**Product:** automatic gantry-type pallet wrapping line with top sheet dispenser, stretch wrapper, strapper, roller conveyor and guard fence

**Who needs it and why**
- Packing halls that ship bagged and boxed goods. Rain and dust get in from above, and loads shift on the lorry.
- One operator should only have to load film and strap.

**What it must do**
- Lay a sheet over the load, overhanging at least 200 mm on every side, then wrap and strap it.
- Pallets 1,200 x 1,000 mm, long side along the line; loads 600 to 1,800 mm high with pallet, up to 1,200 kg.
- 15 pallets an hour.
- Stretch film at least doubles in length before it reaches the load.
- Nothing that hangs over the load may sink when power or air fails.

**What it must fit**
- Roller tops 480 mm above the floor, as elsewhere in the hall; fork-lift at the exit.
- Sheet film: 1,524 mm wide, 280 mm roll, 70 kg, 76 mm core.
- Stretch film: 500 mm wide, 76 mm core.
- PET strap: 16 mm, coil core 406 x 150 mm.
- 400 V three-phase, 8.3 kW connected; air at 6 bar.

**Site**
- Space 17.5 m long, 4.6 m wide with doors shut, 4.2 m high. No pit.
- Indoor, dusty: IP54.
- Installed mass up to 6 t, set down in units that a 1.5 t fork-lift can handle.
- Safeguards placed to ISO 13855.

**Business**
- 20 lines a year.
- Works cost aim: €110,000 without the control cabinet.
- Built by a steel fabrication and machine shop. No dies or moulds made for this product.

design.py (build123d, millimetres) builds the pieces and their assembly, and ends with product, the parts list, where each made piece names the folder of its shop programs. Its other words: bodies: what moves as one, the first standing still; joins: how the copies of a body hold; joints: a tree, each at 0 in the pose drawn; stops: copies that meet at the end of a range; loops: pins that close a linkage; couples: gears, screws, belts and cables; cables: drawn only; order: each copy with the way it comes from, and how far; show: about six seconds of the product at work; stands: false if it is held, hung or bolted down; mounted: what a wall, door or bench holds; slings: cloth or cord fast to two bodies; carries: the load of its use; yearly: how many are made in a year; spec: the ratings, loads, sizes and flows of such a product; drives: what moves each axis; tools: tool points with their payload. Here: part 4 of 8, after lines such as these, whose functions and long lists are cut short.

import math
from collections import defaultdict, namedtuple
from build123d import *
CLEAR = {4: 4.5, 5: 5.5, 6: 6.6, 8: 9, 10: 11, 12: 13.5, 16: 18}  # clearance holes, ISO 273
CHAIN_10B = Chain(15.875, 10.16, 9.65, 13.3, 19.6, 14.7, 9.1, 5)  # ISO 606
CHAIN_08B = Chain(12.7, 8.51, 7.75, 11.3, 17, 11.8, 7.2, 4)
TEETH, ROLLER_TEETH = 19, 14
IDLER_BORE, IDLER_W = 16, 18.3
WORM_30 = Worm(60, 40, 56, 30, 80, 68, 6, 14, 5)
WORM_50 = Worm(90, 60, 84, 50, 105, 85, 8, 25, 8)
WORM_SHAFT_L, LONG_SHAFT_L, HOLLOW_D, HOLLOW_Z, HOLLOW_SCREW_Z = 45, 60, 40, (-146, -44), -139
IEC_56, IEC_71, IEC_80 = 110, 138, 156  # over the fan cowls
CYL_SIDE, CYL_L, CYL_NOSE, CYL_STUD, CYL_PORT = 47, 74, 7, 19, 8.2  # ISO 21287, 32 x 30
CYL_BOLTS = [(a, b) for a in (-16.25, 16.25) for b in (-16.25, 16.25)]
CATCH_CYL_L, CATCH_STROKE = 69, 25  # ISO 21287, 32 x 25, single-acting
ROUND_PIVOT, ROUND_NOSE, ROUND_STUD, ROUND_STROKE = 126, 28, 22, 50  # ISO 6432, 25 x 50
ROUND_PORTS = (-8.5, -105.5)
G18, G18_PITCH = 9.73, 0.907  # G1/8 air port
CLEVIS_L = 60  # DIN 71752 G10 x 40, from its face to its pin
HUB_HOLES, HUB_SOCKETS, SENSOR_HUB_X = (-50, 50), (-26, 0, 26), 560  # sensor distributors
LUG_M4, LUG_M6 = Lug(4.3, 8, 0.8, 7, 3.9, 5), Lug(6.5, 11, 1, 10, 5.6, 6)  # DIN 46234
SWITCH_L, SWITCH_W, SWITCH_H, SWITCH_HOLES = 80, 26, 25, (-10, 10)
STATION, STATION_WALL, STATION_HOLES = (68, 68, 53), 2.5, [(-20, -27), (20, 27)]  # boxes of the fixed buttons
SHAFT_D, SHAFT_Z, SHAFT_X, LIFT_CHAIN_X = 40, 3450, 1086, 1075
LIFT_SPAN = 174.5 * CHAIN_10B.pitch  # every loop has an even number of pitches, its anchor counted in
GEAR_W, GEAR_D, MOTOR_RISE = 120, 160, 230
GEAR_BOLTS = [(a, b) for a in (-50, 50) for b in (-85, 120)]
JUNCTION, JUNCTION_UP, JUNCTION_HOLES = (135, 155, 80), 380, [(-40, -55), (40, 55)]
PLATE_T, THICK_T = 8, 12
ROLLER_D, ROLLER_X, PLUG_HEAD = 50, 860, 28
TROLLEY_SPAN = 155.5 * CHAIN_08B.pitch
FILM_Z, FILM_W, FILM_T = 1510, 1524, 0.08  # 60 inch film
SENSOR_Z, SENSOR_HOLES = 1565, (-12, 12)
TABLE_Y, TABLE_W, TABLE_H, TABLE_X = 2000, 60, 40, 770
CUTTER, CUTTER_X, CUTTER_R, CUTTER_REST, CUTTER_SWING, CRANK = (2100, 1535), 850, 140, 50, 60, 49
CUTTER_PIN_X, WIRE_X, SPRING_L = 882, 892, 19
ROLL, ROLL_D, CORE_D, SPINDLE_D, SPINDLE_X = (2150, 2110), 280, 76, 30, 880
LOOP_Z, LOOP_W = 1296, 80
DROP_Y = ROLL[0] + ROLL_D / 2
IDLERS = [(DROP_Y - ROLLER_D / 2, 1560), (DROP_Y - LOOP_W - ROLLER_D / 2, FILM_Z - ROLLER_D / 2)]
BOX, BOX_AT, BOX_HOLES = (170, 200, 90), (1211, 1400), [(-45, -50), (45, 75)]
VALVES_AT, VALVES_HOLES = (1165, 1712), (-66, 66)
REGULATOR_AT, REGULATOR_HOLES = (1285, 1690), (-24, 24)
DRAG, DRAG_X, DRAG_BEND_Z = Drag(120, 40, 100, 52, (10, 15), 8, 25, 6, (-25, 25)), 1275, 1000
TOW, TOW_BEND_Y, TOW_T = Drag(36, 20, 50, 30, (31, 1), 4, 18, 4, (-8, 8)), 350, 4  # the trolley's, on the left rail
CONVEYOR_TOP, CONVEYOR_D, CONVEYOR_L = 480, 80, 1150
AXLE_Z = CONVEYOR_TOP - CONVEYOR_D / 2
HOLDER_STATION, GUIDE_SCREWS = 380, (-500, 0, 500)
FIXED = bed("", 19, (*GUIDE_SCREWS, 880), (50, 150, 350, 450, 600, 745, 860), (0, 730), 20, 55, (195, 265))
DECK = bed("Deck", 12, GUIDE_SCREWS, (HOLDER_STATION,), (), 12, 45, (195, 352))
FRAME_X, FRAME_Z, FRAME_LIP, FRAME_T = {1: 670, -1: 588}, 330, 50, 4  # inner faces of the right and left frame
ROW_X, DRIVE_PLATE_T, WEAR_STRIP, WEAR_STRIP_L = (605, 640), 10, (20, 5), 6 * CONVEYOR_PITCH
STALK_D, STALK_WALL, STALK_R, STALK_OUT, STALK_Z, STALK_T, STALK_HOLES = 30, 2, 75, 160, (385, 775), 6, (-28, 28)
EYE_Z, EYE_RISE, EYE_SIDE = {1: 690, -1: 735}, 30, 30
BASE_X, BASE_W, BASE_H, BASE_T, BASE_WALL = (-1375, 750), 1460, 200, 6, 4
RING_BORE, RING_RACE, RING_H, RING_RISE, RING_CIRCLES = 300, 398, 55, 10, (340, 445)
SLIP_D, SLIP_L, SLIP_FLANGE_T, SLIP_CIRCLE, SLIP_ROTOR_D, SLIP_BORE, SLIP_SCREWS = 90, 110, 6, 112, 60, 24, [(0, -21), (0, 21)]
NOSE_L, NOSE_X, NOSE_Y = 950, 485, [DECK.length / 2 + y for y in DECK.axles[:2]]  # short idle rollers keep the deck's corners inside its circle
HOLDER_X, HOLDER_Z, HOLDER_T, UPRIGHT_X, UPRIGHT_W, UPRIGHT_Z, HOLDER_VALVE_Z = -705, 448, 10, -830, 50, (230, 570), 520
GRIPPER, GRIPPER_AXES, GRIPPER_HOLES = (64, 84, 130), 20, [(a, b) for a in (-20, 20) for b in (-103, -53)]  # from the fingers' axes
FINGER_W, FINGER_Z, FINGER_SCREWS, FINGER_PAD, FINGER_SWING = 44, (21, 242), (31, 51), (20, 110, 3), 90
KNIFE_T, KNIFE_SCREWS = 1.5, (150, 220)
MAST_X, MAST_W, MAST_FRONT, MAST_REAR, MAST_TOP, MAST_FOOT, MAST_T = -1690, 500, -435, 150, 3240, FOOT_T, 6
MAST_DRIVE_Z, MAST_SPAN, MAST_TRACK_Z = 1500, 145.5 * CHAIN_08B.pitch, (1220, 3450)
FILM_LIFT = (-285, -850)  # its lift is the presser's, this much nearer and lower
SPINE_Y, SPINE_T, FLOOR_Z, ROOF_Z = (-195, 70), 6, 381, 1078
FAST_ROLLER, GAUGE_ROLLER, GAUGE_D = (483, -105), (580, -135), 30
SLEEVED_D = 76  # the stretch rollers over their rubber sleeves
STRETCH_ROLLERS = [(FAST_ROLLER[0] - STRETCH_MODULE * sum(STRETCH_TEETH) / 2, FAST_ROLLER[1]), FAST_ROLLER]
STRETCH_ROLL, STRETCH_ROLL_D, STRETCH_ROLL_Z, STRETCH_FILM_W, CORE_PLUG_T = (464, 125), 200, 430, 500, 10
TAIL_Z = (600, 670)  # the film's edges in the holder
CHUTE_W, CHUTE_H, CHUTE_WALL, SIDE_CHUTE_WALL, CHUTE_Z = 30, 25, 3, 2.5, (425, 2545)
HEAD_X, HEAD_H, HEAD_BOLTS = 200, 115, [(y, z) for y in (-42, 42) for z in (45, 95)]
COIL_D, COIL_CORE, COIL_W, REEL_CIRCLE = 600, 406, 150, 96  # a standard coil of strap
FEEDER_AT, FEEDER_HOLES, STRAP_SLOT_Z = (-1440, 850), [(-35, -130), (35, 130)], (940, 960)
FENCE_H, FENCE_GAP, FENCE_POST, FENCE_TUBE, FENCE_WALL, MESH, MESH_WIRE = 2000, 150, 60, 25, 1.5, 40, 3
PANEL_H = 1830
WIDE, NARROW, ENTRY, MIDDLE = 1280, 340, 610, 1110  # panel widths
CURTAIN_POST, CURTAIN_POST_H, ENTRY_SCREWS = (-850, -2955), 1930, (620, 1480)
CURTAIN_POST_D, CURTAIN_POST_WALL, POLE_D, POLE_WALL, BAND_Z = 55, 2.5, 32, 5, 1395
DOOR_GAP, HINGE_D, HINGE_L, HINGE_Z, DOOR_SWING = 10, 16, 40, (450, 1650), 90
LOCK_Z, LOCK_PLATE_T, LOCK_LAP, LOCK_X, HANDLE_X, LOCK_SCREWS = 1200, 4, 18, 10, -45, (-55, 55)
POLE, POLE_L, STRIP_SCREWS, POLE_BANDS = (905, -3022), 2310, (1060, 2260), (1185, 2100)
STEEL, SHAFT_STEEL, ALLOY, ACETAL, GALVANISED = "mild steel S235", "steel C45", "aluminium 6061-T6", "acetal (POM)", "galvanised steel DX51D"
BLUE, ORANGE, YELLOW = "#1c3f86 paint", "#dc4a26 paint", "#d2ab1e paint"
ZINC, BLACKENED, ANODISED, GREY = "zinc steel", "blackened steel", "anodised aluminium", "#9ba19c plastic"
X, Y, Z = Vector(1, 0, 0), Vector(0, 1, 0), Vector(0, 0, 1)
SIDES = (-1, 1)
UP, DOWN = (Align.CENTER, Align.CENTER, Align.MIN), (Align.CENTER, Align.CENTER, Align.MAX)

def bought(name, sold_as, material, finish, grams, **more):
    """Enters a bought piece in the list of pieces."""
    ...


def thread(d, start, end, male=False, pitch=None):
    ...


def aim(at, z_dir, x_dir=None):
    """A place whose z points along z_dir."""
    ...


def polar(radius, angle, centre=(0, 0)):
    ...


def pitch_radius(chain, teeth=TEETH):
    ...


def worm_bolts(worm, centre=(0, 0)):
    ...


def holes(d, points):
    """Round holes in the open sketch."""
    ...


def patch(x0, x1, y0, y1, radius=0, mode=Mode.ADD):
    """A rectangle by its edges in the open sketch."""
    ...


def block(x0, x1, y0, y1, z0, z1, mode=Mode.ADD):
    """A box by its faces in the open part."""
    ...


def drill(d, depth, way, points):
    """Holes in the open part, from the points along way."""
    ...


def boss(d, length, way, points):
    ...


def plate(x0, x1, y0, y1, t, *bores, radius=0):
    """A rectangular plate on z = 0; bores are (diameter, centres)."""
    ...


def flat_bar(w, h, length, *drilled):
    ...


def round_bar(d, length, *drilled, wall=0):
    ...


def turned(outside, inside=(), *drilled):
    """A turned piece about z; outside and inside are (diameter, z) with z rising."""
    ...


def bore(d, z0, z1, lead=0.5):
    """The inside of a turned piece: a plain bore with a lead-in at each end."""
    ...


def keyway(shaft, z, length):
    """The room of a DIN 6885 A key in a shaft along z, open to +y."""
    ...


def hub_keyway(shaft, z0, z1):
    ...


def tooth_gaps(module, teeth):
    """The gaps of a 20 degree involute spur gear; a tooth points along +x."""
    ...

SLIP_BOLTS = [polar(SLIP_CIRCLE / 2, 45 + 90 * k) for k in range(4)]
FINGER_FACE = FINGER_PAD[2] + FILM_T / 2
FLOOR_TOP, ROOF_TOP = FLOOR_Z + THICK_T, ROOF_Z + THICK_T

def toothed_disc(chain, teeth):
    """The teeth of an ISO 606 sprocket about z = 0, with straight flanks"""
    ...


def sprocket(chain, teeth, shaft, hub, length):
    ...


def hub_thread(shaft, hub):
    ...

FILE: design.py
@bought("Lift sprocket", "sprocket 10B-1, 19 teeth, bore 40, keyway 12", SHAFT_STEEL, "steel", 810, threads=hub_thread(SHAFT_D, 70))
def make_lift_sprocket():
    return sprocket(CHAIN_10B, TEETH, SHAFT_D, 70, 30)


@bought("Sprocket", "sprocket 08B-1, 19 teeth, bore 25, keyway 8", SHAFT_STEEL, "steel", 596, threads=hub_thread(25, 60))
def make_sprocket():
    return sprocket(CHAIN_08B, TEETH, 25, 60, 28)


@bought("Conveyor sprocket", "sprocket 08B-1, 14 teeth, bore 25, keyway 8", SHAFT_STEEL, "steel", 230, threads=hub_thread(25, 41))
def make_conveyor_sprocket():
    return sprocket(CHAIN_08B, ROLLER_TEETH, 25, 41, 28)


def idler(chain):
    with BuildPart() as part:
        add(toothed_disc(chain, TEETH))
        Cylinder(20, 12)
        Hole(12.05)
    return part.part


LIFT_IDLER = "idler sprocket 10B-1, 19 teeth, with ball bearing, bore 16"
SMALL_IDLER = "idler sprocket 08B-1, 19 teeth, with ball bearing, bore 16"


@bought("Lift idler", LIFT_IDLER, SHAFT_STEEL, "steel", 450)
def make_lift_idler():
    return idler(CHAIN_10B)


@bought("Idler", SMALL_IDLER, SHAFT_STEEL, "steel", 230)
def make_idler():
    return idler(CHAIN_08B)


@bought("Lift idler inner ring", LIFT_IDLER, "bearing steel 100Cr6", "bright steel", 35)
@bought("Idler inner ring", SMALL_IDLER, "bearing steel 100Cr6", "bright steel", 35)
def make_idler_inner_ring():
    return turned([(24, -IDLER_W / 2), (24, IDLER_W / 2)], bore(IDLER_BORE, -IDLER_W / 2, IDLER_W / 2))


CONVEYOR_ROLLER = "pallet conveyor roller 80 x 2, 1150 long, on ball bearings 6204, axle 20 with 15 flats, two sprockets 08B-1, 14 teeth"


@bought("Conveyor roller", CONVEYOR_ROLLER, "steel", ZINC, 5300)
def make_conveyor_roller():
    half, hub_end = CONVEYOR_L / 2, ROW_X[1] + 8
    with BuildPart() as roller:
        add(turned([(CONVEYOR_D - 4, -half), (CONVEYOR_D, 2 - half), (CONVEYOR_D, half - 2), (CONVEYOR_D - 4, half), (41, half), (41, hub_end)],
                   [(20.1, -half), (20.1, 20 - half), (CONVEYOR_D - 4, 20 - half), (CONVEYOR_D - 4, half - 20), (20.1, half - 20), (20.1, hub_end)]))
        with Locations(*[(0, 0, x) for x in ROW_X]):
            add(toothed_disc(CHAIN_08B, ROLLER_TEETH))
    return roller.part


@bought("Conveyor roller axle", CONVEYOR_ROLLER, "steel", ZINC, 3100)
def make_conveyor_roller_axle():
    with BuildPart() as axle:
        add(turned([(20, -FRAME_X[-1] - 8), (20, FRAME_X[1] + 8)]))
        with Locations(*[(k * 12.5, 0, s * (FRAME_X[s] + 9.7)) for k in SIDES for s in SIDES]):
            Box(10, 20, 20, mode=Mode.SUBTRACT)
    return axle.part


def idle_roller(d, length, axle):
    """A tube on two ball bearings, about z = 0."""
    half = length / 2
    return turned([(d - 4, -half), (d, 2 - half), (d, half - 2), (d - 4, half)],
                  [(axle + 0.1, -half), (axle + 0.1, 20 - half), (d - 4, 20 - half), (d - 4, half - 20), (axle + 0.1, half - 20), (axle + 0.1, half)])


def tapped_axle(d, length, screw):
    return turned([(d, -length / 2), (d, length / 2)], (), *[(screw, 20, -s * Z, [(0, 0, s * length / 2)]) for s in SIDES])


def axle_threads(length, screw):
    return [thread(screw, (0, 0, s * length / 2), (0, 0, s * (length / 2 - 20))) for s in SIDES]


NOSE_ROLLER = "idle pallet conveyor roller 80 x 2, 950 long, on ball bearings 6204, axle 20 with M10 ends"
GAUGE = "web tension measuring roller 30 x 670 on ball bearings, axle 14 with strain gauges and M8 ends, 0 to 500 N, 0-10 V, 24 V DC"
GAUGE_L = ROOF_Z - FLOOR_TOP


@bought("Nose roller", NOSE_ROLLER, "steel", ZINC, 4000)
def make_nose_roller():
    return idle_roller(CONVEYOR_D, NOSE_L, 20)


@bought("Nose roller axle", NOSE_ROLLER, "steel", ZINC, 2370, threads=axle_threads(2 * NOSE_X, 10))
def make_nose_roller_axle():
    return tapped_axle(20, 2 * NOSE_X, 10)


@bought("Gauge roller", GAUGE, "aluminium", ANODISED, 400)
def make_gauge_roller():  # the film's pull on it sets the speed of the stretch rollers
    return idle_roller(GAUGE_D, GAUGE_L - 15, 14)


@bought("Gauge roller axle", GAUGE, "stainless steel", "stainless steel", 810, threads=axle_threads(GAUGE_L, 8))
def make_gauge_roller_axle():
    return tapped_axle(14, GAUGE_L, 8)


def chain_loop(chain, teeth, span, anchored=0):
    """A roller chain round the origin and x = span, its links drawn as one closed band"""
    r, links = pitch_radius(chain, teeth), round(span / chain.pitch)
    with BuildPart() as loop:
        with BuildSketch(Plane((span / 2, 0, 0))):
            SlotCenterToCenter(span, 2 * r + chain.height)
            SlotCenterToCenter(span, 2 * r - chain.height, mode=Mode.SUBTRACT)
        extrude(amount=chain.width / 2, both=True)
        with BuildSketch(Plane((span / 2, 0, 0))):  # the teeth run between the plates
            with GridLocations(span, 1, 2, 1):
                Circle(r + 0.35 * chain.roller)
        extrude(amount=chain.inner / 2, both=True, mode=Mode.SUBTRACT)
        with Locations(*[(chain.pitch * (k + 0.5), 0) for k in range(3, links - 3)]):
            Box(chain.pitch - 0.8 * chain.roller, 3 * r, chain.inner - 0.2, mode=Mode.SUBTRACT)  # between the rollers
        if anchored:  # on the side where the anchor travels, the band has an inner link's width and a slit for the anchor's screws
            run = span - 6.4 * chain.pitch
            with Locations(*[(span / 2, anchored * r, s * (chain.link / 2 + 5)) for s in SIDES]):
                Box(run, 2 * chain.height, 10, mode=Mode.SUBTRACT)
            with Locations((span / 2, anchored * r)):
                Box(run, chain.screw + 0.2, chain.width, mode=Mode.SUBTRACT)
    return loop.part


@bought("Lift chain", "roller chain 10B-1, simplex, 363 pitches, an inner link at each end", "steel", BLACKENED, 5450)
def make_lift_chain():
    return chain_loop(CHAIN_10B, TEETH, LIFT_SPAN, 1)


@bought("Trolley chain", "roller chain 08B-1, simplex, 325 pitches, an inner link at each end", "steel", BLACKENED, 2880)
def make_trolley_chain():
    return chain_loop(CHAIN_08B, TEETH, TROLLEY_SPAN, -1)


@bought("Mast chain", "roller chain 08B-1, simplex, 305 pitches, an inner link at each end", "steel", BLACKENED, 2700)
def make_mast_chain():
    return chain_loop(CHAIN_08B, TEETH, MAST_SPAN, -1)


def tangent(first, second):
    """The straight run from one wheel (centre, radius) to the next, with the wheels on its left."""
    (a, ra), (b, rb) = first, second
    outward = math.degrees(math.atan2(b[1] - a[1], b[0] - a[0]) - math.acos((ra - rb) / math.dist(a, b)))
    return polar(ra, outward, a), polar(rb, outward, b)


def wrapped(wheels, more):
    """The area inside a band that lies more outside the wheels (centre, radius), which are listed anticlockwise."""
    corners = [tangent((a, ra + more), (b, rb + more)) for (a, ra), (b, rb) in zip(wheels, wheels[1:] + wheels[:1])]
    with BuildSketch() as area:
        with BuildLine():
            for (start, end), (following, _) in zip(corners, corners[1:] + corners[:1]):
                run = Line(start, end)
                TangentArc(end, following, tangent=run % 1)
        make_face()
    return area.sketch


def roller_chain(bed):
    """Over all rollers and back round the take-up idler; its links are drawn as one band"""
    wheels = [((y, 0), pitch_radius(CHAIN_08B, ROLLER_TEETH)) for y in (bed.axles[-1], bed.axles[0])] + [((bed.take_up[0], bed.take_up[1] - AXLE_Z), pitch_radius(CHAIN_08B))]
    with BuildPart() as loop:
        extrude(wrapped(wheels, CHAIN_08B.height / 2), amount=CHAIN_08B.width / 2, both=True)
        extrude(wrapped(wheels, -CHAIN_08B.height / 2), amount=CHAIN_08B.width, both=True, mode=Mode.SUBTRACT)
        extrude(wrapped(wheels, 0.35 * CHAIN_08B.roller), amount=CHAIN_08B.inner / 2, both=True, mode=Mode.SUBTRACT)  # the teeth run between the plates
    return loop.part


@bought("Conveyor chain", "roller chain 08B-1, simplex, 310 pitches", "steel", BLACKENED, 2750)
def make_conveyor_chain():
    return roller_chain(FIXED)


@bought("Deck conveyor chain", "roller chain 08B-1, simplex, 194 pitches", "steel", BLACKENED, 1720)
def make_deck_conveyor_chain():
    return roller_chain(DECK)


@bought("Drive chain", "roller chain 08B-1, simplex, 54 pitches", "steel", BLACKENED, 480)
def make_drive_chain():
    return chain_loop(CHAIN_08B, ROLLER_TEETH, FIXED.span)


@bought("Deck drive chain", "roller chain 08B-1, simplex, 38 pitches", "steel", BLACKENED, 340)
def make_deck_drive_chain():
    return chain_loop(CHAIN_08B, ROLLER_TEETH, DECK.span)


# ================================================================ gearmotors
def motor(d, length):
    """An IEC motor along z from its flange: finned frame, terminal box at +y, and the cowl over fan, brake and encoder."""
    with BuildPart() as part:
        add(turned([(0.78 * d, 0), (0.78 * d, 12), (0.66 * d, 14), (0.88 * d, 0.25 * d), (0.88 * d, 0.55 * length), (d, 0.55 * length), (d, length - 12), (d - 24, length)]))
        with BuildSketch(Plane.XY.offset(0.25 * d + 2)):
            with PolarLocations(0.46 * d, 24):
                Rectangle(0.07 * d, 3)
        extrude(amount=0.55 * length - 0.25 * d - 4)
        block(-0.3 * d, 0.3 * d, 0.3 * d, 0.78 * d, 0.27 * d + 2, 0.87 * d)
        boss(22, 18, X, [motor_gland(d)])
    return part.part


def motor_gland(d):
    return 0.3 * d, 0.64 * d, 0.57 * d


def motor_seat(worm, turn=0):
    """turn sets the terminal box to the side."""
    return aim((worm.half + 20, worm.offset, -worm.stand), X, -Y) * Rot(0, 0, turn)


LIFT_MOTOR_SEAT = aim((0, MOTOR_RISE, -GEAR_W - 110), -Z, Y)


def worm_case(worm, motor_d, motor_l, turn=0, hollow=False):
    """A worm gearmotor: output flange on z = 0, the case below it, the motor along +x."""
    with BuildPart() as case:
        add(turned([(worm.circle - 16, -worm.stand), (worm.circle - 16, -12), (worm.flange, -12), (worm.flange, 0)]))
        with BuildSketch(Plane.XY.offset(-worm.stand)):
            patch(-worm.half, worm.half, -worm.half, worm.offset + 0.6 * worm.half, 14)
        extrude(amount=worm.width / 2, both=True)
        boss(worm.half, 22, X, [(worm.half - 1, worm.offset, -worm.stand)])
        with Locations(motor_seat(worm, turn)):
            add(motor(motor_d, motor_l))
        drill((HOLLOW_D if hollow else worm.shaft) + 0.1, worm.stand + worm.width * hollow, -Z, [(0, 0, 0)])
        drill(worm.thread, 12, -Z, worm_bolts(worm))
    return case.part


def worm_shaft(worm, length=WORM_SHAFT_L):
    with BuildPart() as shaft:
        add(turned([(worm.shaft, 0.1 - worm.stand), (worm.shaft, length - 1), (worm.shaft - 2, length)]))
        add(keyway(worm.shaft, length - 18, 32))
    return shaft.part


def worm_threads(worm):
    return [thread(worm.thread, (*p, 0), (*p, -12)) for p in worm_bolts(worm)]


LIFT_MOTOR = "parallel-shaft gear motor 0.75 kW 400 V 1400 rpm, gearbox 1:60, 280 N m, hollow shaft 40, brake 10 N m, encoder, IP55"
TRAVEL_MOTOR = "worm gear motor 0.37 kW 400 V 1370 rpm, gearbox 1:20, 39 N m, brake 4 N m, encoder, IP55"
CONVEYOR_MOTOR = "worm gear motor 0.55 kW 400 V 1400 rpm, gearbox 1:30, 80 N m, long shaft, brake 8 N m, encoder, IP55"
UNWIND_MOTOR = "worm gear motor 0.09 kW 400 V 1340 rpm, gearbox 1:30, 12 N m, encoder, IP55"
MAST_MOTOR = "worm gear motor 0.37 kW 400 V 1370 rpm, gearbox 1:50, 80 N m, brake 4 N m, encoder, IP55"
STRETCH_MOTOR = "worm gear motor 0.37 kW 400 V 1370 rpm, gearbox 1:5, 11 N m, hollow shaft 25, encoder, IP55"
WINCH_MOTOR = "worm gear motor 0.55 kW 400 V 1400 rpm, gearbox 1:30, 80 N m, hollow shaft 25, brake 8 N m, encoder, IP55"


@bought("Lift gearmotor", LIFT_MOTOR, "aluminium", "#3d4543 paint", 26000, threads=[thread(10, (*p, 0), (*p, -20)) for p in GEAR_BOLTS])
def make_lift_gearmotor():
    with BuildPart() as case:
        with BuildSketch():
            patch(-GEAR_D / 2, GEAR_D / 2, -110, MOTOR_RISE + 80, 35)
        extrude(amount=-GEAR_W)
        boss(110, 110, -Z, [(0, MOTOR_RISE, -GEAR_W)])  # coupling lantern
        with Locations(LIFT_MOTOR_SEAT):
            add(motor(IEC_80, 400))
        drill(55.1, GEAR_W, -Z, [(0, 0, 0)])
        drill(70.2, GEAR_W - 39.8, -Z, [(0, 0, -19.9)])
        drill(10, 20, -Z, GEAR_BOLTS)
    return case.part


@bought("Lift gearmotor hollow shaft", LIFT_MOTOR, SHAFT_STEEL, "steel", 1950)
def make_lift_gearmotor_hollow_shaft():
    with BuildPart() as shaft:
        add(turned([(55, -GEAR_W - 3), (55, 20 - GEAR_W), (70, 20 - GEAR_W), (70, -20), (55, -20), (55, -1)], bore(SHAFT_D, -GEAR_W - 3, -1)))
        hub_keyway(SHAFT_D, -GEAR_W - 3, 0)
    return shaft.part


@bought("Travel gearmotor", TRAVEL_MOTOR, "aluminium", "#3d4543 paint", 11500, threads=worm_threads(WORM_50))
@bought("Mast gearmotor", MAST_MOTOR, "aluminium", "#3d4543 paint", 11500, threads=worm_threads(WORM_50))
def make_small_gearmotor():
    return worm_case(WORM_50, IEC_71, 300)


@bought("Conveyor gearmotor", CONVEYOR_MOTOR, "aluminium", "#3d4543 paint", 14000, threads=worm_threads(WORM_50))
def make_conveyor_gearmotor():  # one of them drives the turntable
    return worm_case(WORM_50, IEC_80, 330, 90)


@bought("Conveyor gearmotor shaft", CONVEYOR_MOTOR, SHAFT_STEEL, "steel", 570)
def make_conveyor_gearmotor_shaft():
    return worm_shaft(WORM_50, LONG_SHAFT_L)


@bought("Travel gearmotor shaft", TRAVEL_MOTOR, SHAFT_STEEL, "steel", 500)
@bought("Mast gearmotor shaft", MAST_MOTOR, SHAFT_STEEL, "steel", 500)
def make_gearmotor_shaft():
    return worm_shaft(WORM_50)


@bought("Stretch gearmotor", STRETCH_MOTOR, "aluminium", "#3d4543 paint", 9500, threads=worm_threads(WORM_50))
def make_stretch_gearmotor():
    return worm_case(WORM_50, IEC_71, 230, hollow=True)


@bought("Winch gearmotor", WINCH_MOTOR, "aluminium", "#3d4543 paint", 14000, threads=worm_threads(WORM_50))
def make_winch_gearmotor():
    return worm_case(WORM_50, IEC_80, 360, 90, hollow=True)


HOLLOW_THREAD = [thread(6, (0, -HOLLOW_D / 2, HOLLOW_SCREW_Z), (0, -WORM_50.shaft / 2, HOLLOW_SCREW_Z))]


@bought("Stretch gearmotor hollow shaft", STRETCH_MOTOR, SHAFT_STEEL, "steel", 590, threads=HOLLOW_THREAD)
@bought("Winch gearmotor hollow shaft", WINCH_MOTOR, SHAFT_STEEL, "steel", 590, threads=HOLLOW_THREAD)
def make_hollow_shaft():
    with BuildPart() as shaft:
        add(turned([(HOLLOW_D, z) for z in HOLLOW_Z], bore(WORM_50.shaft, *HOLLOW_Z), (6, HOLLOW_D / 2, -Y, [(0, 0, HOLLOW_SCREW_Z)])))
        hub_keyway(WORM_50.shaft, *HOLLOW_Z)
    return shaft.part


@bought("Unwind gearmotor", UNWIND_MOTOR, "aluminium", "#3d4543 paint", 4400, threads=worm_threads(WORM_30))
def make_unwind_gearmotor():
    return worm_case(WORM_30, IEC_56, 180)


@bought("Unwind gearmotor shaft", UNWIND_MOTOR, SHAFT_STEEL, "steel", 120)
def make_unwind_gearmotor_shaft():
    return worm_shaft(WORM_30)


# ================================================================ air
COMPACT = "compact air cylinder 32 x 30, outside thread M10 x 1.25, with two reed switches"
ROUND = "round air cylinder 25 x 50, magnetic piston, 295 N at 6 bar, with two reed switches"
CYL_PORTS = [(0, -CYL_SIDE / 2, -CYL_PORT), (0, -CYL_SIDE / 2, CYL_PORT - CYL_L)]


CATCH_CYLINDER = "compact air cylinder 32 x 25, single-acting, rod pushed out by its spring, outside thread M10 x 1.25, with two reed switches"
ROD_THREAD = [thread(10, (0, 0, CYL_NOSE), (0, 0, CYL_NOSE + CYL_STUD), True, 1.25)]


def port_threads(ports):
    return [thread(G18, p, (0, p[1] + 7.5, p[2]), pitch=G18_PITCH) for p in ports]


def compact_cylinder(length, ports):
    """The front face lies on z = 0."""
    with BuildPart() as body:
        with BuildSketch():
            RectangleRounded(CYL_SIDE, CYL_SIDE, 4.7)
            holes(5.1, CYL_BOLTS)
        extrude(amount=-length)
        with Locations((CYL_SIDE / 2, 0, -length / 2), (-CYL_SIDE / 2, 0, -length / 2), (0, CYL_SIDE / 2, -length / 2)):
            Box(6, 6, length - 4 * CYL_PORT, mode=Mode.SUBTRACT)  # sensor grooves
        drill(G18, 7.5, Y, ports)
        drill(12.2, length - 2 * CYL_PORT, -Z, [(0, 0, 0)])
        drill(9, 2, Z, [(0, 0, -length)])
    return body.part


def compact_rod(length):
    return turned([(12, 2 * CYL_PORT + 0.5 - length), (12, CYL_NOSE), (10, CYL_NOSE), (10, CYL_NOSE + CYL_STUD)])


@bought("Compact cylinder", COMPACT, "aluminium", "aluminium", 298, threads=port_threads(CYL_PORTS))
def make_compact_cylinder():
    return compact_cylinder(CYL_L, CYL_PORTS)


@bought("Compact cylinder rod", COMPACT, "stainless steel", "stainless steel", 67, threads=ROD_THREAD)
def make_compact_cylinder_rod():
    return compact_rod(CYL_L)


@bought("Catch cylinder", CATCH_CYLINDER, "aluminium", "aluminium", 295, threads=port_threads(CYL_PORTS[:1]))
def make_catch_cylinder():  # air holds the bolt back; the spring shoots it at every stop
    return compact_cylinder(CATCH_CYL_L, CYL_PORTS[:1])


@bought("Catch cylinder rod", CATCH_CYLINDER, "stainless steel", "stainless steel", 63, threads=ROD_THREAD)
def make_catch_cylinder_rod():
    return compact_rod(CATCH_CYL_L)


@bought("Cutter cylinder", ROUND, "aluminium", "aluminium", 189, threads=[thread(G18, (0, 15, z), (0, 10, z), pitch=G18_PITCH) for z in ROUND_PORTS])
def make_cutter_cylinder():  # the nose's shoulder lies on z = 0
    rear = 12 - ROUND_PIVOT
    with BuildPart() as body:
        add(turned([(30, rear), (30, rear + 17), (26.5, rear + 17), (26.5, -17), (30, -17), (30, 0), (22, 0), (22, 22)]))
        block(-8, 8, -12, 12, -ROUND_PIVOT, rear)
        boss(24, 16, X, [(-8, 0, -ROUND_PIVOT)])
        drill(8.05, 16, X, [(-8, 0, -ROUND_PIVOT)])
        drill(10.2, 119, -Z, [(0, 0, 22)])
        drill(G18, 5, -Y, [(0, 15, z) for z in ROUND_PORTS])
    return body.part


@bought("Cutter cylinder rod", ROUND, "stainless steel", "chrome", 106, threads=[thread(10, (0, 0, ROUND_NOSE), (0, 0, ROUND_NOSE + 19), True, 1.25)])
def make_cutter_cylinder_rod():
    return turned([(10, -96.9), (10, ROUND_NOSE + ROUND_STUD - 1), (8, ROUND_NOSE + ROUND_STUD)])


@bought("Clevis", "rod clevis DIN 71752 G10 x 40, M10 x 1.25", "steel", ZINC, 115, threads=[thread(10, (0, 0, 0), (0, 0, 20), pitch=1.25)])
def make_clevis():
    with BuildPart() as clevis:
        Cylinder(9, 15, align=UP)
        block(-10, 10, -10, 10, 15, CLEVIS_L + 12)
        block(-5, 5, -10, 10, 20, CLEVIS_L + 12, Mode.SUBTRACT)
        chamfer(clevis.edges().filter_by(Axis.X).group_by(Axis.Z)[-1], 4)
        drill(10, 20, Z, [(0, 0, 0)])
        drill(10, 20, X, [(-10, 0, CLEVIS_L)])
    return clevis.part


@bought("Clevis pin", "spring clip pin DIN 71752 ES 10 x 40", "spring steel", ZINC, 18)
def make_clevis_pin():  # its spring leaf clips round the shank
    with BuildPart() as pin:
        with BuildSketch(Plane((CLEVIS_L - 13, 0, -10), x_dir=Y, z_dir=X)):
            Circle(9.6)
            patch(-3, 3, 0, 10.4)
            holes(18, [(0, 0)])
            patch(-8.4, 8.4, -10, 0, mode=Mode.SUBTRACT)
        extrude(amount=8)
        add(turned([(8, -20), (9.95, -19), (9.95, 0)]))
        add(plate(-7, CLEVIS_L - 4, -7, 7, 0.8, radius=3))
    return pin.part


ELBOW_THREAD = [thread(G18, (0, 0, 0), (0, 0, -4.5), True, G18_PITCH)]


@bought("Flow control", "push-in elbow with one-way flow control G1/8, 8 mm tube", "brass", "nickel", 22, threads=ELBOW_THREAD)
@bought("Quick exhaust valve", "push-in elbow with quick exhaust valve G1/8, 8 mm tube", "brass", "nickel", 22, threads=ELBOW_THREAD)
def make_flow_control():
    with BuildPart() as elbow:
        add(turned([(G18, -4.5), (G18, 0), (14, 0), (14, 22), (7, 22), (7, 27)]))
        boss(13, 23.5, X, [(0, 0, 14)])
        drill(8, 15, -X, [(23.5, 0, 14)])
    return elbow.part


VALVE_SLICES, VALVE_PORTS = (-36, 0, 36), (-14, 5)


@bought("Valve island", "valve island, two solenoid valves 5/2 and a twin 3/2, normally closed, G1/8, 24 V DC 3 W", "aluminium", "aluminium", 700)
def make_valve_island():
    with BuildPart() as island:
        add(plate(-74, 74, -30, 30, SWITCH_H, (CLEAR[5], [(x, 0) for x in VALVES_HOLES]), radius=3))
        for x in VALVE_SLICES:
            block(x - 11, x + 11, -28, 34, SWITCH_H, 52)
            boss(13, 12, Z, [(x, y, 52) for y in VALVE_PORTS])
    return island.part


MANIFOLD_TEES, MANIFOLD_PORTS = (-33, -11, 11, 33), (16, 0, -16)


@bought("Air manifold", "air manifold, four separate tees with push-in sockets for 8 mm tube, 10 bar", "PBT", "black plastic", 160)
def make_air_manifold():  # shares each valve port between a left and a right cylinder
    with BuildPart() as manifold:
        add(plate(-60, 60, -25, 25, SWITCH_H, (CLEAR[4], [(x, 0) for x in HUB_HOLES]), radius=4))
        boss(13, 12, Z, [(x, y, SWITCH_H) for x in MANIFOLD_TEES for y in MANIFOLD_PORTS])
    return manifold.part


@bought("Air regulator", "filter regulator with gauge and dump valve, G1/4, 6 bar, 24 V DC", "aluminium", "aluminium", 450)
def make_air_regulator():
    with BuildPart() as regulator:
        add(plate(-31, 31, -20, 20, SWITCH_H, (CLEAR[5], [(x, 0) for x in REGULATOR_HOLES]), radius=3))
        block(-18, 18, -20, 20, SWITCH_H, 44)
        boss(28, 32, Y, [(0, 20, 24)])
        boss(32, 60, -Y, [(0, -20, 24)])
        boss(34, 14, Z, [(0, 0, 44)])
    return regulator.part

@bought("Air inlet valve", "lockable air shut-off valve 3/2 with quick coupling, G1/8", "aluminium", "black plastic", 121)
@bought("Solenoid valve", "pneumatic solenoid valve 5/2, G1/8, 24 V DC 3 W", "aluminium", "black plastic", 121)
def make_valve():
    with BuildPart() as valve:
        add(plate(-30, 30, -16, 16, SWITCH_H, (CLEAR[5], [(x, 0) for x in SENSOR_HOLES]), radius=2))
        block(30, 58, -14, 34, 2, SWITCH_H)
        boss(12, 12, -Y, [(x, -16, 12) for x in (-10, 10)])
        boss(12, 12, Y, [(x, 16, 12) for x in (-16, 0, 16)])
    return valve.part


GRIPPER_NAME = "180 degree angular gripper: air cylinder of bore 50 whose rack turns two jaws, 8 N m at 5 bar, with two reed switches"
GRIPPER_MODULE, GRIPPER_TEETH = 2, 20
GRIPPER_PORTS = [(-GRIPPER[0] / 2, y, -95) for y in (-15, 15)]
GRIPPER_THREADS = ([thread(6, (x, GRIPPER[1] / 2, z), (x, GRIPPER[1] / 2 - 14, z)) for x, z in GRIPPER_HOLES]
                   + [thread(G18, (x, y, z), (x + 7.5, y, z), pitch=G18_PITCH) for x, y, z in GRIPPER_PORTS])


@bought("Film gripper", GRIPPER_NAME, "aluminium", "aluminium", 1600, threads=GRIPPER_THREADS)
def make_film_gripper():  # its jaws turn about x, and lie flat when open
    w, d, h = GRIPPER
    with BuildPart() as body:
        block(-w / 2, w / 2, -d / 2, d / 2, -h, -23)
        for s in SIDES:
            block(*sorted((s * 20.1, s * w / 2)), -36, 36, -23, 13)
        drill(10.1, w, X, [(-w / 2, s * GRIPPER_AXES, 0) for s in SIDES])
        drill(6, 14, -Y, [(x, d / 2, z) for x, z in GRIPPER_HOLES])
        drill(G18, 7.5, X, GRIPPER_PORTS)
    return body.part


def gripper_jaw(turn):
    """About its axis; the finger lies on its +y face. Its teeth keep it in step with the other jaw."""
    face = GRIPPER_AXES - FINGER_FACE - PLATE_T
    with BuildPart() as jaw:
        with BuildSketch(Plane.YZ):
            Circle(GRIPPER_AXES + GRIPPER_MODULE)
            add(tooth_gaps(GRIPPER_MODULE, GRIPPER_TEETH), rotation=turn, mode=Mode.SUBTRACT)
        extrude(amount=20, both=True)
        boss(10, GRIPPER[0] - 2, X, [(1 - GRIPPER[0] / 2, 0, 0)])
        block(-20, 20, face - PLATE_T, face, 0, FINGER_SCREWS[1] + 10)
        drill(CLEAR[6], PLATE_T, -Y, [(0, face, z) for z in FINGER_SCREWS])
    return jaw.part


@bought("Front gripper jaw", GRIPPER_NAME, "steel", BLACKENED, 480)
def make_front_gripper_jaw():
    return gripper_jaw(0)


@bought("Rear gripper jaw", GRIPPER_NAME, "steel", BLACKENED, 480)
def make_rear_gripper_jaw():
    return gripper_jaw(180 / GRIPPER_TEETH)


@bought("Film knife", "serrated film knife 100 x 23 x 1.5, bevelled, 56 HRC", "stainless steel 420", "stainless steel", 18)
def make_film_knife():  # passes the other finger as they shut, and parts the film on the load's side
    low, high = KNIFE_SCREWS[0] - 15, KNIFE_SCREWS[1] + 15
    with BuildPart() as knife:
        with BuildSketch(Plane.XY.offset(low)):
            Polygon((0, -13), (KNIFE_T, -13), (KNIFE_T, 10), (KNIFE_T - 0.1, 10), (0, -FINGER_FACE), align=None)
        extrude(amount=high - low)
        with Locations(*[Pos(0, 10, z) * Rot(45, 0, 0) for z in range(low + 5, high, 10)]):
            Box(4, 6, 6, mode=Mode.SUBTRACT)
        drill(CLEAR[4], KNIFE_T, X, [(0, -FINGER_FACE - PLATE_T / 2, z) for z in KNIFE_SCREWS])
    return knife.part


# ================================================================ electrics
@bought("Travel switch", "inductive limit switch, block 80 x 26 x 25, two channels, 24 V DC, IP67", "PBT", "#4fa8a4 plastic", 90)
def make_travel_switch():
    return plate(-22, SWITCH_L - 22, -SWITCH_W / 2, SWITCH_W / 2, SWITCH_H, (CLEAR[4], [(x, 0) for x in SWITCH_HOLES]), radius=3)


@bought("Photocell", "diffuse photocell sensor 24 V DC, IP65", "ABS", "black plastic", 60)
@bought("Loop sensor", "ultrasonic distance sensor, narrow beam, 30 to 350 mm, 0-10 V, 24 V DC, IP65", "ABS", "black plastic", 60)
def make_photocell():
    with BuildPart() as cell:
        add(plate(-22, 22, -24, 16, SWITCH_H, (CLEAR[5], [(x, 0) for x in SENSOR_HOLES]), radius=3))
        boss(16, 3, -Y, [(0, -24, 12)])
    return cell.part


@bought("Rod photocell", "diffuse photocell sensor with its lens in front, 24 V DC, IP65", "ABS", "black plastic", 60)
def make_rod_photocell():  # sees the presser rod when the load has lifted it 30 mm, and stops the arm
    with BuildPart() as cell:
        add(plate(-22, 22, -16, 16, SWITCH_H, (CLEAR[4], [(x, 0) for x in SENSOR_HOLES]), radius=3))
        boss(12, 3, Z, [(0, 0, SWITCH_H)])
    return cell.part


SLIP_RING = "slip ring with rotary air joint, 8 rings 400 V 10 A, 16 signal rings, one G1/8 passage, IP65"
SLIP_TOP = BASE_T + RING_H


@bought("Slip ring", SLIP_RING, "aluminium", ANODISED, 1500)
def make_slip_ring():  # hangs under the base's top
    flange = SLIP_CIRCLE + 18
    return turned([(SLIP_D, -SLIP_L), (SLIP_D, -SLIP_FLANGE_T), (flange, -SLIP_FLANGE_T), (flange, 0)], [(0, -SLIP_L), (0, 15 - SLIP_L), (SLIP_ROTOR_D + 0.1, 15 - SLIP_L), (SLIP_ROTOR_D + 0.1, 0)],
                  (CLEAR[6], SLIP_FLANGE_T, -Z, SLIP_BOLTS))


@bought("Slip ring rotor", SLIP_RING, "aluminium", ANODISED, 900, threads=[thread(5, (*p, SLIP_TOP), (*p, SLIP_TOP - 18)) for p in SLIP_SCREWS])
def make_slip_ring_rotor():
    low = 15.1 - SLIP_L
    return turned([(SLIP_ROTOR_D, low), (SLIP_ROTOR_D, SLIP_TOP)], (), (SLIP_BORE, 30, -Z, [(0, 0, SLIP_TOP)]), (5, 18, -Z, [(*p, SLIP_TOP) for p in SLIP_SCREWS]))


HEAD_INLET = (-120, -160, 235)


@bought("Strapping head", "electric strapping head for 16 mm PET strap: feeds, tensions to 2500 N, friction welds and cuts; 48 V DC 500 W, with load contact switch",
        "aluminium", "#3d4543 paint", 22000, threads=[thread(8, (s * HEAD_X, y, z), (s * (HEAD_X - 16), y, z)) for s in SIDES for y, z in HEAD_BOLTS])
def make_strapping_head():  # its sole lies on z = 0
    with BuildPart() as head:
        block(-HEAD_X, HEAD_X, -70, 60, 0, HEAD_H)
        add(plate(-170, 170, -250, -70, HEAD_INLET[2] - 25, radius=12).moved(Pos(0, 0, 10)))
        boss(30, 15, -Z, [HEAD_INLET])
        boss(22, 15, -Z, [(120, *HEAD_INLET[1:])])  # cable gland
        block(-HEAD_X, HEAD_X, CHUTE_WALL - CHUTE_W / 2, CHUTE_W / 2 - CHUTE_WALL, 0, CHUTE_H - CHUTE_WALL, Mode.SUBTRACT)  # the strap's way
        for s in SIDES:
            drill(8, 16, -s * X, [(s * HEAD_X, y, z) for y, z in HEAD_BOLTS])
    return head.part


@bought("Strap feeder", "strap pre-feeder with pinch rollers and a stall switch, 24 V DC 40 W", "aluminium", "aluminium", 2600)
def make_strap_feeder():  # draws strap off the reel and pushes it into the store
    with BuildPart() as feeder:
        add(plate(-50, 62, -145, 145, SWITCH_H, (CLEAR[5], FEEDER_HOLES), radius=6))
        block(-45, 45, 20, 115, SWITCH_H, 98)
        boss(62, 120, -Y, [(0, 20, 62)])
    return feeder.part


@bought("Door lock", "guard locking safety switch for a handle module, coded, two channels, 2000 N, 24 V DC 6 W", "PA6", "red plastic", 450)
def make_door_lock():
    return plate(-18, 18, -70, 70, SWITCH_H, (CLEAR[5], [(0, z) for z in LOCK_SCREWS]), radius=3)


@bought("Door handle", "handle module for a guard locking switch, with bolt and escape release", "PA6", "black plastic", 600)
def make_door_handle():  # its bolt and the release inside are left off
    with BuildPart() as handle:
        add(plate(-45, DOOR_GAP + LOCK_LAP - HANDLE_X, -70, 70, SWITCH_H, (CLEAR[5], [(0, z) for z in LOCK_SCREWS]), radius=3))
        boss(22, 55, Z, [(20, 0, SWITCH_H)])
        boss(20, 120, -X, [(20, 0, SWITCH_H + 44)])
    return handle.part


def cable_lug(lug):
    """The ring lies on z = 0, and the lead leaves along +x."""
    with BuildPart() as part:
        with BuildSketch():
            Circle(lug.ring / 2)
            patch(0, lug.neck + 1, -0.4 * lug.barrel, 0.4 * lug.barrel)
            holes(lug.hole, [(0, 0)])
        extrude(amount=lug.t)
        boss(lug.barrel, lug.length, X, [(lug.neck, 0, lug.barrel / 2 + 0.1)])
    return part.part


@bought("Wire lug", "cable lug DIN 46234 4-2.5, crimped", "copper", "tin", 0.8)
def make_wire_lug():
    return cable_lug(LUG_M4)


@bought("Earth lug", "cable lug DIN 46234 6-6, crimped", "copper", "tin", 1.7)
def make_earth_lug():  # lies on bare metal
    return cable_lug(LUG_M6)


@bought("Sensor distributor", "passive distribution box, three M8 sockets and a trunk connector, 24 V DC, IP67", "PBT", "black plastic", 110)
def make_sensor_distributor():
    with BuildPart() as box:
        add(plate(-60, 60, -15, 15, SWITCH_H, (CLEAR[4], [(x, 0) for x in HUB_HOLES]), radius=4))
        boss(10, 8, Z, [(x, 0, SWITCH_H) for x in HUB_SOCKETS])
        boss(14, 12, X, [(60, 0, 13)])
    return box.part


def tube_clip():
    """The slit clip with which a sensor grips its stalk."""
    Cylinder(STALK_D / 2 + 5, 24)
    block(-7, 7, STALK_D / 2, STALK_D / 2 + 18, -12, 12)
    boss(9, 24, X, [(-12, STALK_D / 2 + 11, 0)])
    Cylinder(STALK_D / 2, 200, mode=Mode.SUBTRACT)
    block(-1, 1, 0, STALK_D / 2 + 6, -12, 12, Mode.SUBTRACT)


@bought("Pallet photocell", "polarised reflex photocell sensor 24 V DC, dark on, IP65, with clamp clip for 30 mm tube", "ABS", "black plastic", 140)
def make_pallet_photocell():
    with BuildPart() as cell:
        block(-32, 48, -42, -17, -5, 40)
        boss(12, 18, X, [(48, -30, 18)])
        boss(14, 3, -X, [(-32, -EYE_SIDE, EYE_RISE)])
        tube_clip()
    return cell.part


@bought("Reflector", "reflector 50 mm with clamp clip for 30 mm tube", "acrylic", "light grey plastic", 60)
def make_reflector():
    with BuildPart() as reflector:
        boss(50, 8, X, [(STALK_D / 2 + 2, 0, 0)])
        tube_clip()
    return reflector.part


LID, TERMINAL_L, GLAND_Z = 18, 54, 30


def terminal_box(size, fixings, glands):
    """A box on z = 0, open in front, with its row of terminals and its cable glands (x, y, outward)."""
    # The lid's gasket, the glands' inserts and plugs and the caps that seal the fixing screws are left off
    w, h, deep = size
    with BuildPart() as box:
        add(plate(-w / 2, w / 2, -h / 2, h / 2, deep - LID, (CLEAR[4], fixings), radius=10))
        with BuildSketch(Plane.XY.offset(4)):
            RectangleRounded(w - 6, h - 6, 7)
        extrude(amount=deep, mode=Mode.SUBTRACT)
        with Locations((0, 0, 4)):
            Box(w - 30, 35, 7, align=UP)  # DIN rail
            with GridLocations(8, 1, (w - 30) // 8, 1):
                Box(7, TERMINAL_L, 38, align=UP)
        for x, y, way in glands:
            boss(22, 18, way, [(x, y, GLAND_Z)])
            drill(15, 22, way, [Vector(x, y, GLAND_Z) - way * 4])
    return box.part


def box_lid(size):
    w, h, deep = size
    with BuildPart() as lid:
        with BuildSketch(Plane.XY.offset(deep - LID)):
            RectangleRounded(w, h, 10)
        extrude(amount=LID)
        fillet(lid.edges().group_by(Axis.Z)[-1], 4)
        with BuildSketch(Plane.XY.offset(deep - LID)):
            RectangleRounded(w - 6, h - 6, 7)
        extrude(amount=LID - 4, mode=Mode.SUBTRACT)
        drill(9, 2, -Z, [(a * (w / 2 - 13), b * (h / 2 - 13), deep) for a in SIDES for b in SIDES])  # captive screws
    return lid.part


JUNCTION_BOX = "terminal box 135 x 155 x 80, IP65, with 13 three-level terminals for 24 V, earth terminal and cable glands"
CARRIAGE_BOX = "control box 170 x 200 x 90, IP65, with 17 three-level terminals for 24 V, cable glands, two emergency stop buttons and a switch"
JUNCTION_GLANDS = [(x, -JUNCTION[1] / 2, -Y) for x in (-45, -15, 15, 45)] + [(s * JUNCTION[0] / 2, y, s * X) for s in SIDES for y in (-24, 0, 24)]
BOX_GLANDS = [(x, -BOX[1] / 2, -Y) for x in (-50, 0, 50)] + [(x, BOX[1] / 2, Y) for x in (-62, -37, -12, 13, 38, 63)]
STOP_BUTTONS = [(x, BOX[1] / 2, 57) for x in (-30, 28)]


@bought("Junction box", JUNCTION_BOX, "PC V0", GREY, 700)
def make_junction_box():
    return terminal_box(JUNCTION, JUNCTION_HOLES, JUNCTION_GLANDS)


@bought("Junction box lid", JUNCTION_BOX, "PC V0", GREY, 120)
def make_junction_box_lid():
    return box_lid(JUNCTION)


@bought("Carriage box", CARRIAGE_BOX, "PC V0", GREY, 1100)
def make_carriage_box():
    return terminal_box(BOX, BOX_HOLES, BOX_GLANDS)


@bought("Carriage box lid", CARRIAGE_BOX, "PC V0", GREY, 190)
def make_carriage_box_lid():
    return box_lid(BOX)


@bought("Stop button", CARRIAGE_BOX, "PA6", "red plastic", 30)
def make_stop_button():
    return turned([(20, 0), (20, 10), (28, 12), (28, 19), (20, 23)])


@bought("Wire switch", CARRIAGE_BOX, "PA6", "black plastic", 25)
def make_wire_switch():  # keeps the cutting wire cold while film is threaded
    with BuildPart() as button:
        add(plate(-15, 15, -19, 19, 4, radius=2))
        Cylinder(10, 11, align=UP)
    return button.part


STOP_STATION = "button station 68 x 68 with cable gland, IP65: emergency stop with a 40 mm head, 2 NC, or blue 22 mm reset button, 1 NO"
STATION_GLAND = (0, -STATION[1] / 2, 15)


@bought("Stop station", STOP_STATION, "ABS", GREY, 85)
def make_station():  # its contact blocks are left off
    w, h, deep = STATION
    with BuildPart() as box:
        add(plate(-w / 2, w / 2, -h / 2, h / 2, deep - LID, (CLEAR[4], STATION_HOLES), radius=10))
        with BuildSketch(Plane.XY.offset(STATION_WALL)):
            RectangleRounded(w - 2 * STATION_WALL, h - 2 * STATION_WALL, 10 - STATION_WALL)
        extrude(amount=deep, mode=Mode.SUBTRACT)
        boss(22, 18, -Y, [STATION_GLAND])
    return box.part


@bought("Stop station lid", STOP_STATION, "ABS", "yellow plastic", 40)
def make_station_lid():
    return box_lid(STATION)


@bought("Stop station head", STOP_STATION, "PA6", "red plastic", 28)
def make_stop_station_head():
    return turned([(29.5, 0), (29.5, 11), (18, 11), (18, 20), (40, 20), (40, 30), (35, 36), (22, 39)])


@bought("Reset button", STOP_STATION, "PA6", "blue plastic", 20)
def make_reset_button():
    return turned([(29.5, 0), (29.5, 11), (22, 11), (22, 13)])


POWER_CONNECTOR = "keyed hybrid circular connector M23, 630 V 20 A, 4 power, 4 brake and 8 screened encoder contacts, IP67: panel feed-through and cable plug"
SIGNAL_CONNECTOR = "keyed circular connector M23, 26 contacts, 50 V 4 A, IP67: panel feed-through and cable plug"
SOCKET_THREAD, PLUG_L = [thread(20, (0, 0, 0), (0, 0, -PLATE_T), True, 1.5)], 62


@bought("Power socket", POWER_CONNECTOR, "brass", "nickel", 70, threads=SOCKET_THREAD)
@bought("Signal socket", SIGNAL_CONNECTOR, "brass", "nickel", 70, threads=SOCKET_THREAD)
def make_socket():  # the cabinet's cable plugs into its rear
    return turned([(18, -26), (18, -PLATE_T), (20, -PLATE_T), (20, 0), (28, 0), (28, 6), (23, 6), (23, 22)])


@bought("Power plug", POWER_CONNECTOR, "brass", "nickel", 110)
@bought("Signal plug", SIGNAL_CONNECTOR, "brass", "nickel", 110)
def make_plug():
    return turned([(28, 8), (28, 30), (24, 30), (24, PLUG_L - 8), (16, PLUG_L)], [(23, 8), (23, 22), (0, 22), (0, PLUG_L)])


def drag_chain(drag):
    """The bend's centre is the origin; its links are drawn as one band"""
    outer, inner, wall = drag.r + drag.h / 2, drag.r - drag.h / 2, drag.screw
    runs = list(zip(SIDES, drag.links))
    links = [Pos(s * drag.r, drag.link * (k + 0.5)) for s, count in runs for k in range(count)] + [Rot(0, 0, 195 + 30 * k) * Pos(drag.r, 0) for k in range(6)]
    bands = [-drag.w / 2, drag.w / 2 - drag.band] + [-drag.band / 2] * (drag.w > 100)  # a wide chain has a divider
    with BuildPart() as chain:
        with BuildSketch(*[Plane.XY.offset(z) for z in bands]):
            Circle(outer)
            holes(2 * inner, [(0, 0)])
            patch(-outer, outer, 0, outer, mode=Mode.SUBTRACT)
            for s, count in runs:
                patch(s * drag.r - drag.h / 2, s * drag.r + drag.h / 2, 0, drag.link * count + 5)
        extrude(amount=drag.band)
        with Locations(*links):
            with GridLocations(0.85 * drag.h, 1, 2, 1):
                Box(0.1 * drag.h, 0.35 * drag.link, drag.w - drag.band)  # crossbars
        for s, count in runs:  # end brackets
            top = drag.link * count
            block(*sorted((s * (outer - wall), s * outer)), top, top + 1.8 * drag.end, -drag.w / 2, drag.w / 2)
            drill(CLEAR[drag.screw], wall, -s * X, [(s * outer, top + drag.end, z) for z in drag.holes])
    return chain.part


@bought("Cable chain", "cable drag chain 40 x 120, bend radius 100, 31 links, with end brackets", "PA6", "black plastic", 2900)
def make_cable_chain():
    return drag_chain(DRAG)


@bought("Trolley cable chain", "cable drag chain 20 x 36, bend radius 50, 38 links, with end brackets", "PA6", "black plastic", 450)
def make_trolley_cable_chain():
    return drag_chain(TOW)


TOWER = "signal tower 60 mm, red and green, 24 V DC 4 W, stud M10"


@bought("Signal tower base", TOWER, "PC", "black plastic", 180, threads=[thread(10, (0, 0, 0), (0, 0, -12), True)])
def make_signal_tower_base():
    return turned([(10, -12), (10, 0), (48, 0), (48, 45), (62, 50), (62, 65)])


@bought("Green lamp", TOWER, "PC", "#1f7a4a plastic", 70)
@bought("Red lamp", TOWER, "PC", "#ee2a30 plastic", 70)
def make_lamp():
    return turned([(56, 0), (60, 2), (60, 53), (56, 55)])


LIGHT_CURTAIN = "safety light curtain, sender and receiver, category 4, with two muting inputs and timed exit muting, 1000 high, 24 V DC"
CURTAIN_THREADS = [thread(6, (0, 0, z - ENTRY_SCREWS[0]), (0, -12, z - ENTRY_SCREWS[0])) for z in ENTRY_SCREWS]


@bought("Light curtain", LIGHT_CURTAIN, "aluminium", "#e0b000 paint", 2600, threads=CURTAIN_THREADS)
def make_light_curtain():
    with BuildPart() as bar:
        with BuildSketch(Plane.XY.offset(-70)):
            patch(-27, 27, -50, 0, 5)
            patch(-3, 3, -50, -47, mode=Mode.SUBTRACT)
            patch(24, 27, -40, -10, mode=Mode.SUBTRACT)  # the beams pass here
        extrude(amount=980)
        drill(6, 12, -Y, [(0, 0, z - ENTRY_SCREWS[0]) for z in ENTRY_SCREWS])
    return bar.part


@bought("Light curtain cap", LIGHT_CURTAIN, "PA6", "black plastic", 40)
def make_light_curtain_cap():
    return plate(-27, 27, -50, 0, 22, radius=5)


@bought("Height light grid", "diffuse light grid sensor, 1280 long, 24 V DC", "aluminium", "aluminium", 700)
def make_height_light_grid():  # measures the height of the load that runs in
    return flat_bar(15, 25, 1280, (7, 15, X, [(-7.5, 0, z - STRIP_SCREWS[0] + 40) for z in STRIP_SCREWS]))


def pipe_band(d, width):
    """Its half behind the tube is left off"""
    with BuildPart() as band:
        with BuildSketch():
            Circle(d / 2 + 2)
            patch(-d / 2 - 14, d / 2 + 14, -2, 0)
            holes(d, [(0, 0)])
            patch(-d, d, 0, d, mode=Mode.SUBTRACT)
        extrude(amount=width)
    return band.part


@bought("Post band", "pipe clip for 55 mm tube, 25 wide", "steel", ZINC, 45)
def make_post_band():
    return pipe_band(CURTAIN_POST_D, 25)


@bought("Pole band", "pipe clip for 32 mm tube, 16 wide", "steel", ZINC, 20)
def make_pole_band():
    return pipe_band(POLE_D, 16)


@bought("Cutting wire", "nickel-chromium cutting wire 0.8 mm, 24 V 160 W, with swaged M4 ends", "stainless steel", "stainless steel", 16,
        threads=[thread(4, (0, 0, s * (WIRE_X - 45)), (0, 0, s * WIRE_X), True) for s in SIDES])
def make_cutting_wire():
    return turned([(4, -WIRE_X), (4, 60 - WIRE_X), (0.8, 62 - WIRE_X), (0.8, WIRE_X - 62), (4, WIRE_X - 60), (4, WIRE_X)])


# ================================================================ mesh and film
def mesh(width, height):
    """Welded mesh on z = 0; the wires are drawn square and in one plane"""
    columns, rows = int((width - 10) // MESH), int((height - 10) // MESH)
    with BuildPart() as sheet:
        outline = Wire.make_rect(columns * MESH + MESH_WIRE, rows * MESH + MESH_WIRE)
        opening = Wire.make_rect(MESH - MESH_WIRE, MESH - MESH_WIRE)
        grid = Face(outline, [opening.moved(place) for place in GridLocations(MESH, MESH, columns, rows).local_locations])
        extrude(grid, amount=MESH_WIRE, dir=Z, clean=False)
    return sheet.part


@bought("Wide mesh", "welded steel mesh 40 x 40 x 3, 1240 x 1800", STEEL, YELLOW, 6300)
def make_wide_mesh():
    return mesh(WIDE, PANEL_H)


@bought("Narrow mesh", "welded steel mesh 40 x 40 x 3, 320 x 1800", STEEL, YELLOW, 1700)
def make_narrow_mesh():
    return mesh(NARROW, PANEL_H)


@bought("Entry mesh", "welded steel mesh 40 x 40 x 3, 600 x 1800", STEEL, YELLOW, 3100)
def make_entry_mesh():
    return mesh(ENTRY, PANEL_H)


@bought("Middle mesh", "welded steel mesh 40 x 40 x 3, 1080 x 1800", STEEL, YELLOW, 5500)
def make_middle_mesh():
    return mesh(MIDDLE, PANEL_H)


@bought("Film roll", "roll of polyethylene film 1524 wide, 80 micron, on a 76 mm core", "LDPE", "#ece9e6 plastic", 71000, prop=True)
def make_film_roll():
    return round_bar(ROLL_D, FILM_W, wall=(ROLL_D - CORE_D) / 2)


@bought("Film web", "polyethylene film 1524 wide, 80 micron, as threaded", "LDPE", "clear", 150, prop=True, flexible=True)
def make_film_web():
    """From the roll down through the slack loop, over the lower idler and across the table to the cut line."""
    loop, (idler_y, idler_z) = (DROP_Y - LOOP_W / 2, LOOP_Z + LOOP_W / 2), IDLERS[1]
    edge = CUTTER[0] - CUTTER_R + 5
    with BuildPart() as web:
        with BuildSketch(Plane((-TABLE_Y, -FILM_Z, 0))):
            with BuildLine():
                for t in (0, FILM_T):
                    r, over = LOOP_W / 2 + FILM_T / 2 - t, ROLLER_D / 2 + t
                    middle = (loop[0] + FILM_T / 2, loop[1])
                    Line((middle[0] + r, ROLL[1]), polar(r, 0, middle))
                    CenterArc(middle, r, 180, 180)
                    Line(polar(r, 180, middle), (idler_y + over, idler_z))
                    CenterArc(IDLERS[1], over, 0, 90)
                    Line((idler_y, FILM_Z + t), (edge, FILM_Z + t))
                Line((edge, FILM_Z), (edge, FILM_Z + FILM_T))
                Line((DROP_Y, ROLL[1]), (DROP_Y + FILM_T, ROLL[1]))
            make_face()
        extrude(amount=FILM_W, dir=Z)
    return web.part


@bought("Stretch roll", "roll of machine stretch film 500 wide, 23 micron, on a 76 mm core", "LDPE", "#e4e4e2 plastic", 12400, prop=True)
def make_stretch_roll():
    return round_bar(STRETCH_ROLL_D, STRETCH_FILM_W, wall=(STRETCH_ROLL_D - CORE_D) / 2)


HOLDER_Y = HOLDER_STATION - HOLDER_T / 2 - GRIPPER[1] / 2


@bought("Stretch web", "stretch film 500 wide, as threaded", "LDPE", "clear", 15, prop=True, flexible=True)
def make_stretch_web():
    """From the roll round both stretch rollers and the gauge roller to the holder; it is drawn as thick as the top sheet"""
    x, y, t = HOLDER_X - MAST_X - FINGER_W / 2, HOLDER_Y - FILM_LIFT[0], FILM_T / 2
    wheels = [(STRETCH_ROLL, STRETCH_ROLL_D / 2 + t), (STRETCH_ROLLERS[0], SLEEVED_D / 2 + t), (FAST_ROLLER, -SLEEVED_D / 2 - t), (GAUGE_ROLLER, GAUGE_D / 2 + t),
              ((x - 3, y - 2), -2), ((x + FINGER_W - 2, y - 2), -2)]  # the film turns to the left round those with a positive radius
    edges = [[tangent((a, ra + side), (b, rb + side)) for (a, ra), (b, rb) in zip(wheels, wheels[1:])] for side in (-t, t)]
    free, low, high = GAUGE_ROLLER[0] + GAUGE_D, *[z - STRETCH_ROLL_Z for z in TAIL_Z]
    with BuildPart() as web:
        with BuildSketch():
            with BuildLine():
                for runs in edges:
                    for (start, end), following in zip(runs, runs[1:] + [None]):
                        run = Line(start, end)
                        if following:
                            TangentArc(end, following[0], tangent=run % 1)
                Line(edges[0][0][0], edges[1][0][0])
                Line(edges[0][-1][1], edges[1][-1][1])
            make_face()
        extrude(amount=STRETCH_FILM_W, dir=Z)
        with BuildSketch(Plane.XZ):  # it narrows to a rope
            Polygon((0, 0), (free, 0), (x, low), (x + FINGER_W, low), (x + FINGER_W, high), (x, high), (free, STRETCH_FILM_W), (0, STRETCH_FILM_W), align=None)
        extrude(amount=y + 10, both=True, mode=Mode.INTERSECT)
    return web.part


@bought("Strap coil", "coil of PET strap 16 x 0.8 on a core 406 x 150", "PET", "#2f7d4f plastic", 22000, prop=True)
def make_strap_coil():
    return round_bar(COIL_D, COIL_W, wall=(COIL_D - COIL_CORE) / 2)


# ================================================================ places, joins and order of assembly
PLACES, BODIES = defaultdict(list), defaultdict(list, frame=[])
JOINS, JOINTS, COUPLES, LOOPS, STOPS, DRIVES, GROUPS, MOUNTED = [], [], [], [], [], [], [], []
SCREWS = {"Cap screw": "ISO4762", "Button screw": "ISO7380", "Hex bolt": "ISO4017", "Set screw": "ISO4026"}
NAMES = {-1: "left", 1: "right"}


def rounded(vector):
    return [round(v, 4) + 0.0 for v in vector]


def join(kind, these, those):
    """Joins two lists of copies: pair by pair if they are equally long, else each to each."""
    pairs = zip(these, those) if len(these) == len(those) else [(a, b) for a in these for b in those]
    JOINS.extend([a, b, kind] for a, b in pairs)


def joint(name, kind, on, at, axis, **more):
    JOINTS.append({"name": name, "type": kind, "on": on, "moves": name, "at": rounded(at), "axis": rounded(axis), **more})


def rolls_on(wheel, slide, tyre, rail):
    COUPLES.append({"follows": wheel, "drive": slide, "between": [tyre, rail], "friction": True})


def chained(follower, driver, between, chain, **more):
    COUPLES.append({"follows": follower, "drive": driver, "between": between, "belt": chain, **more})
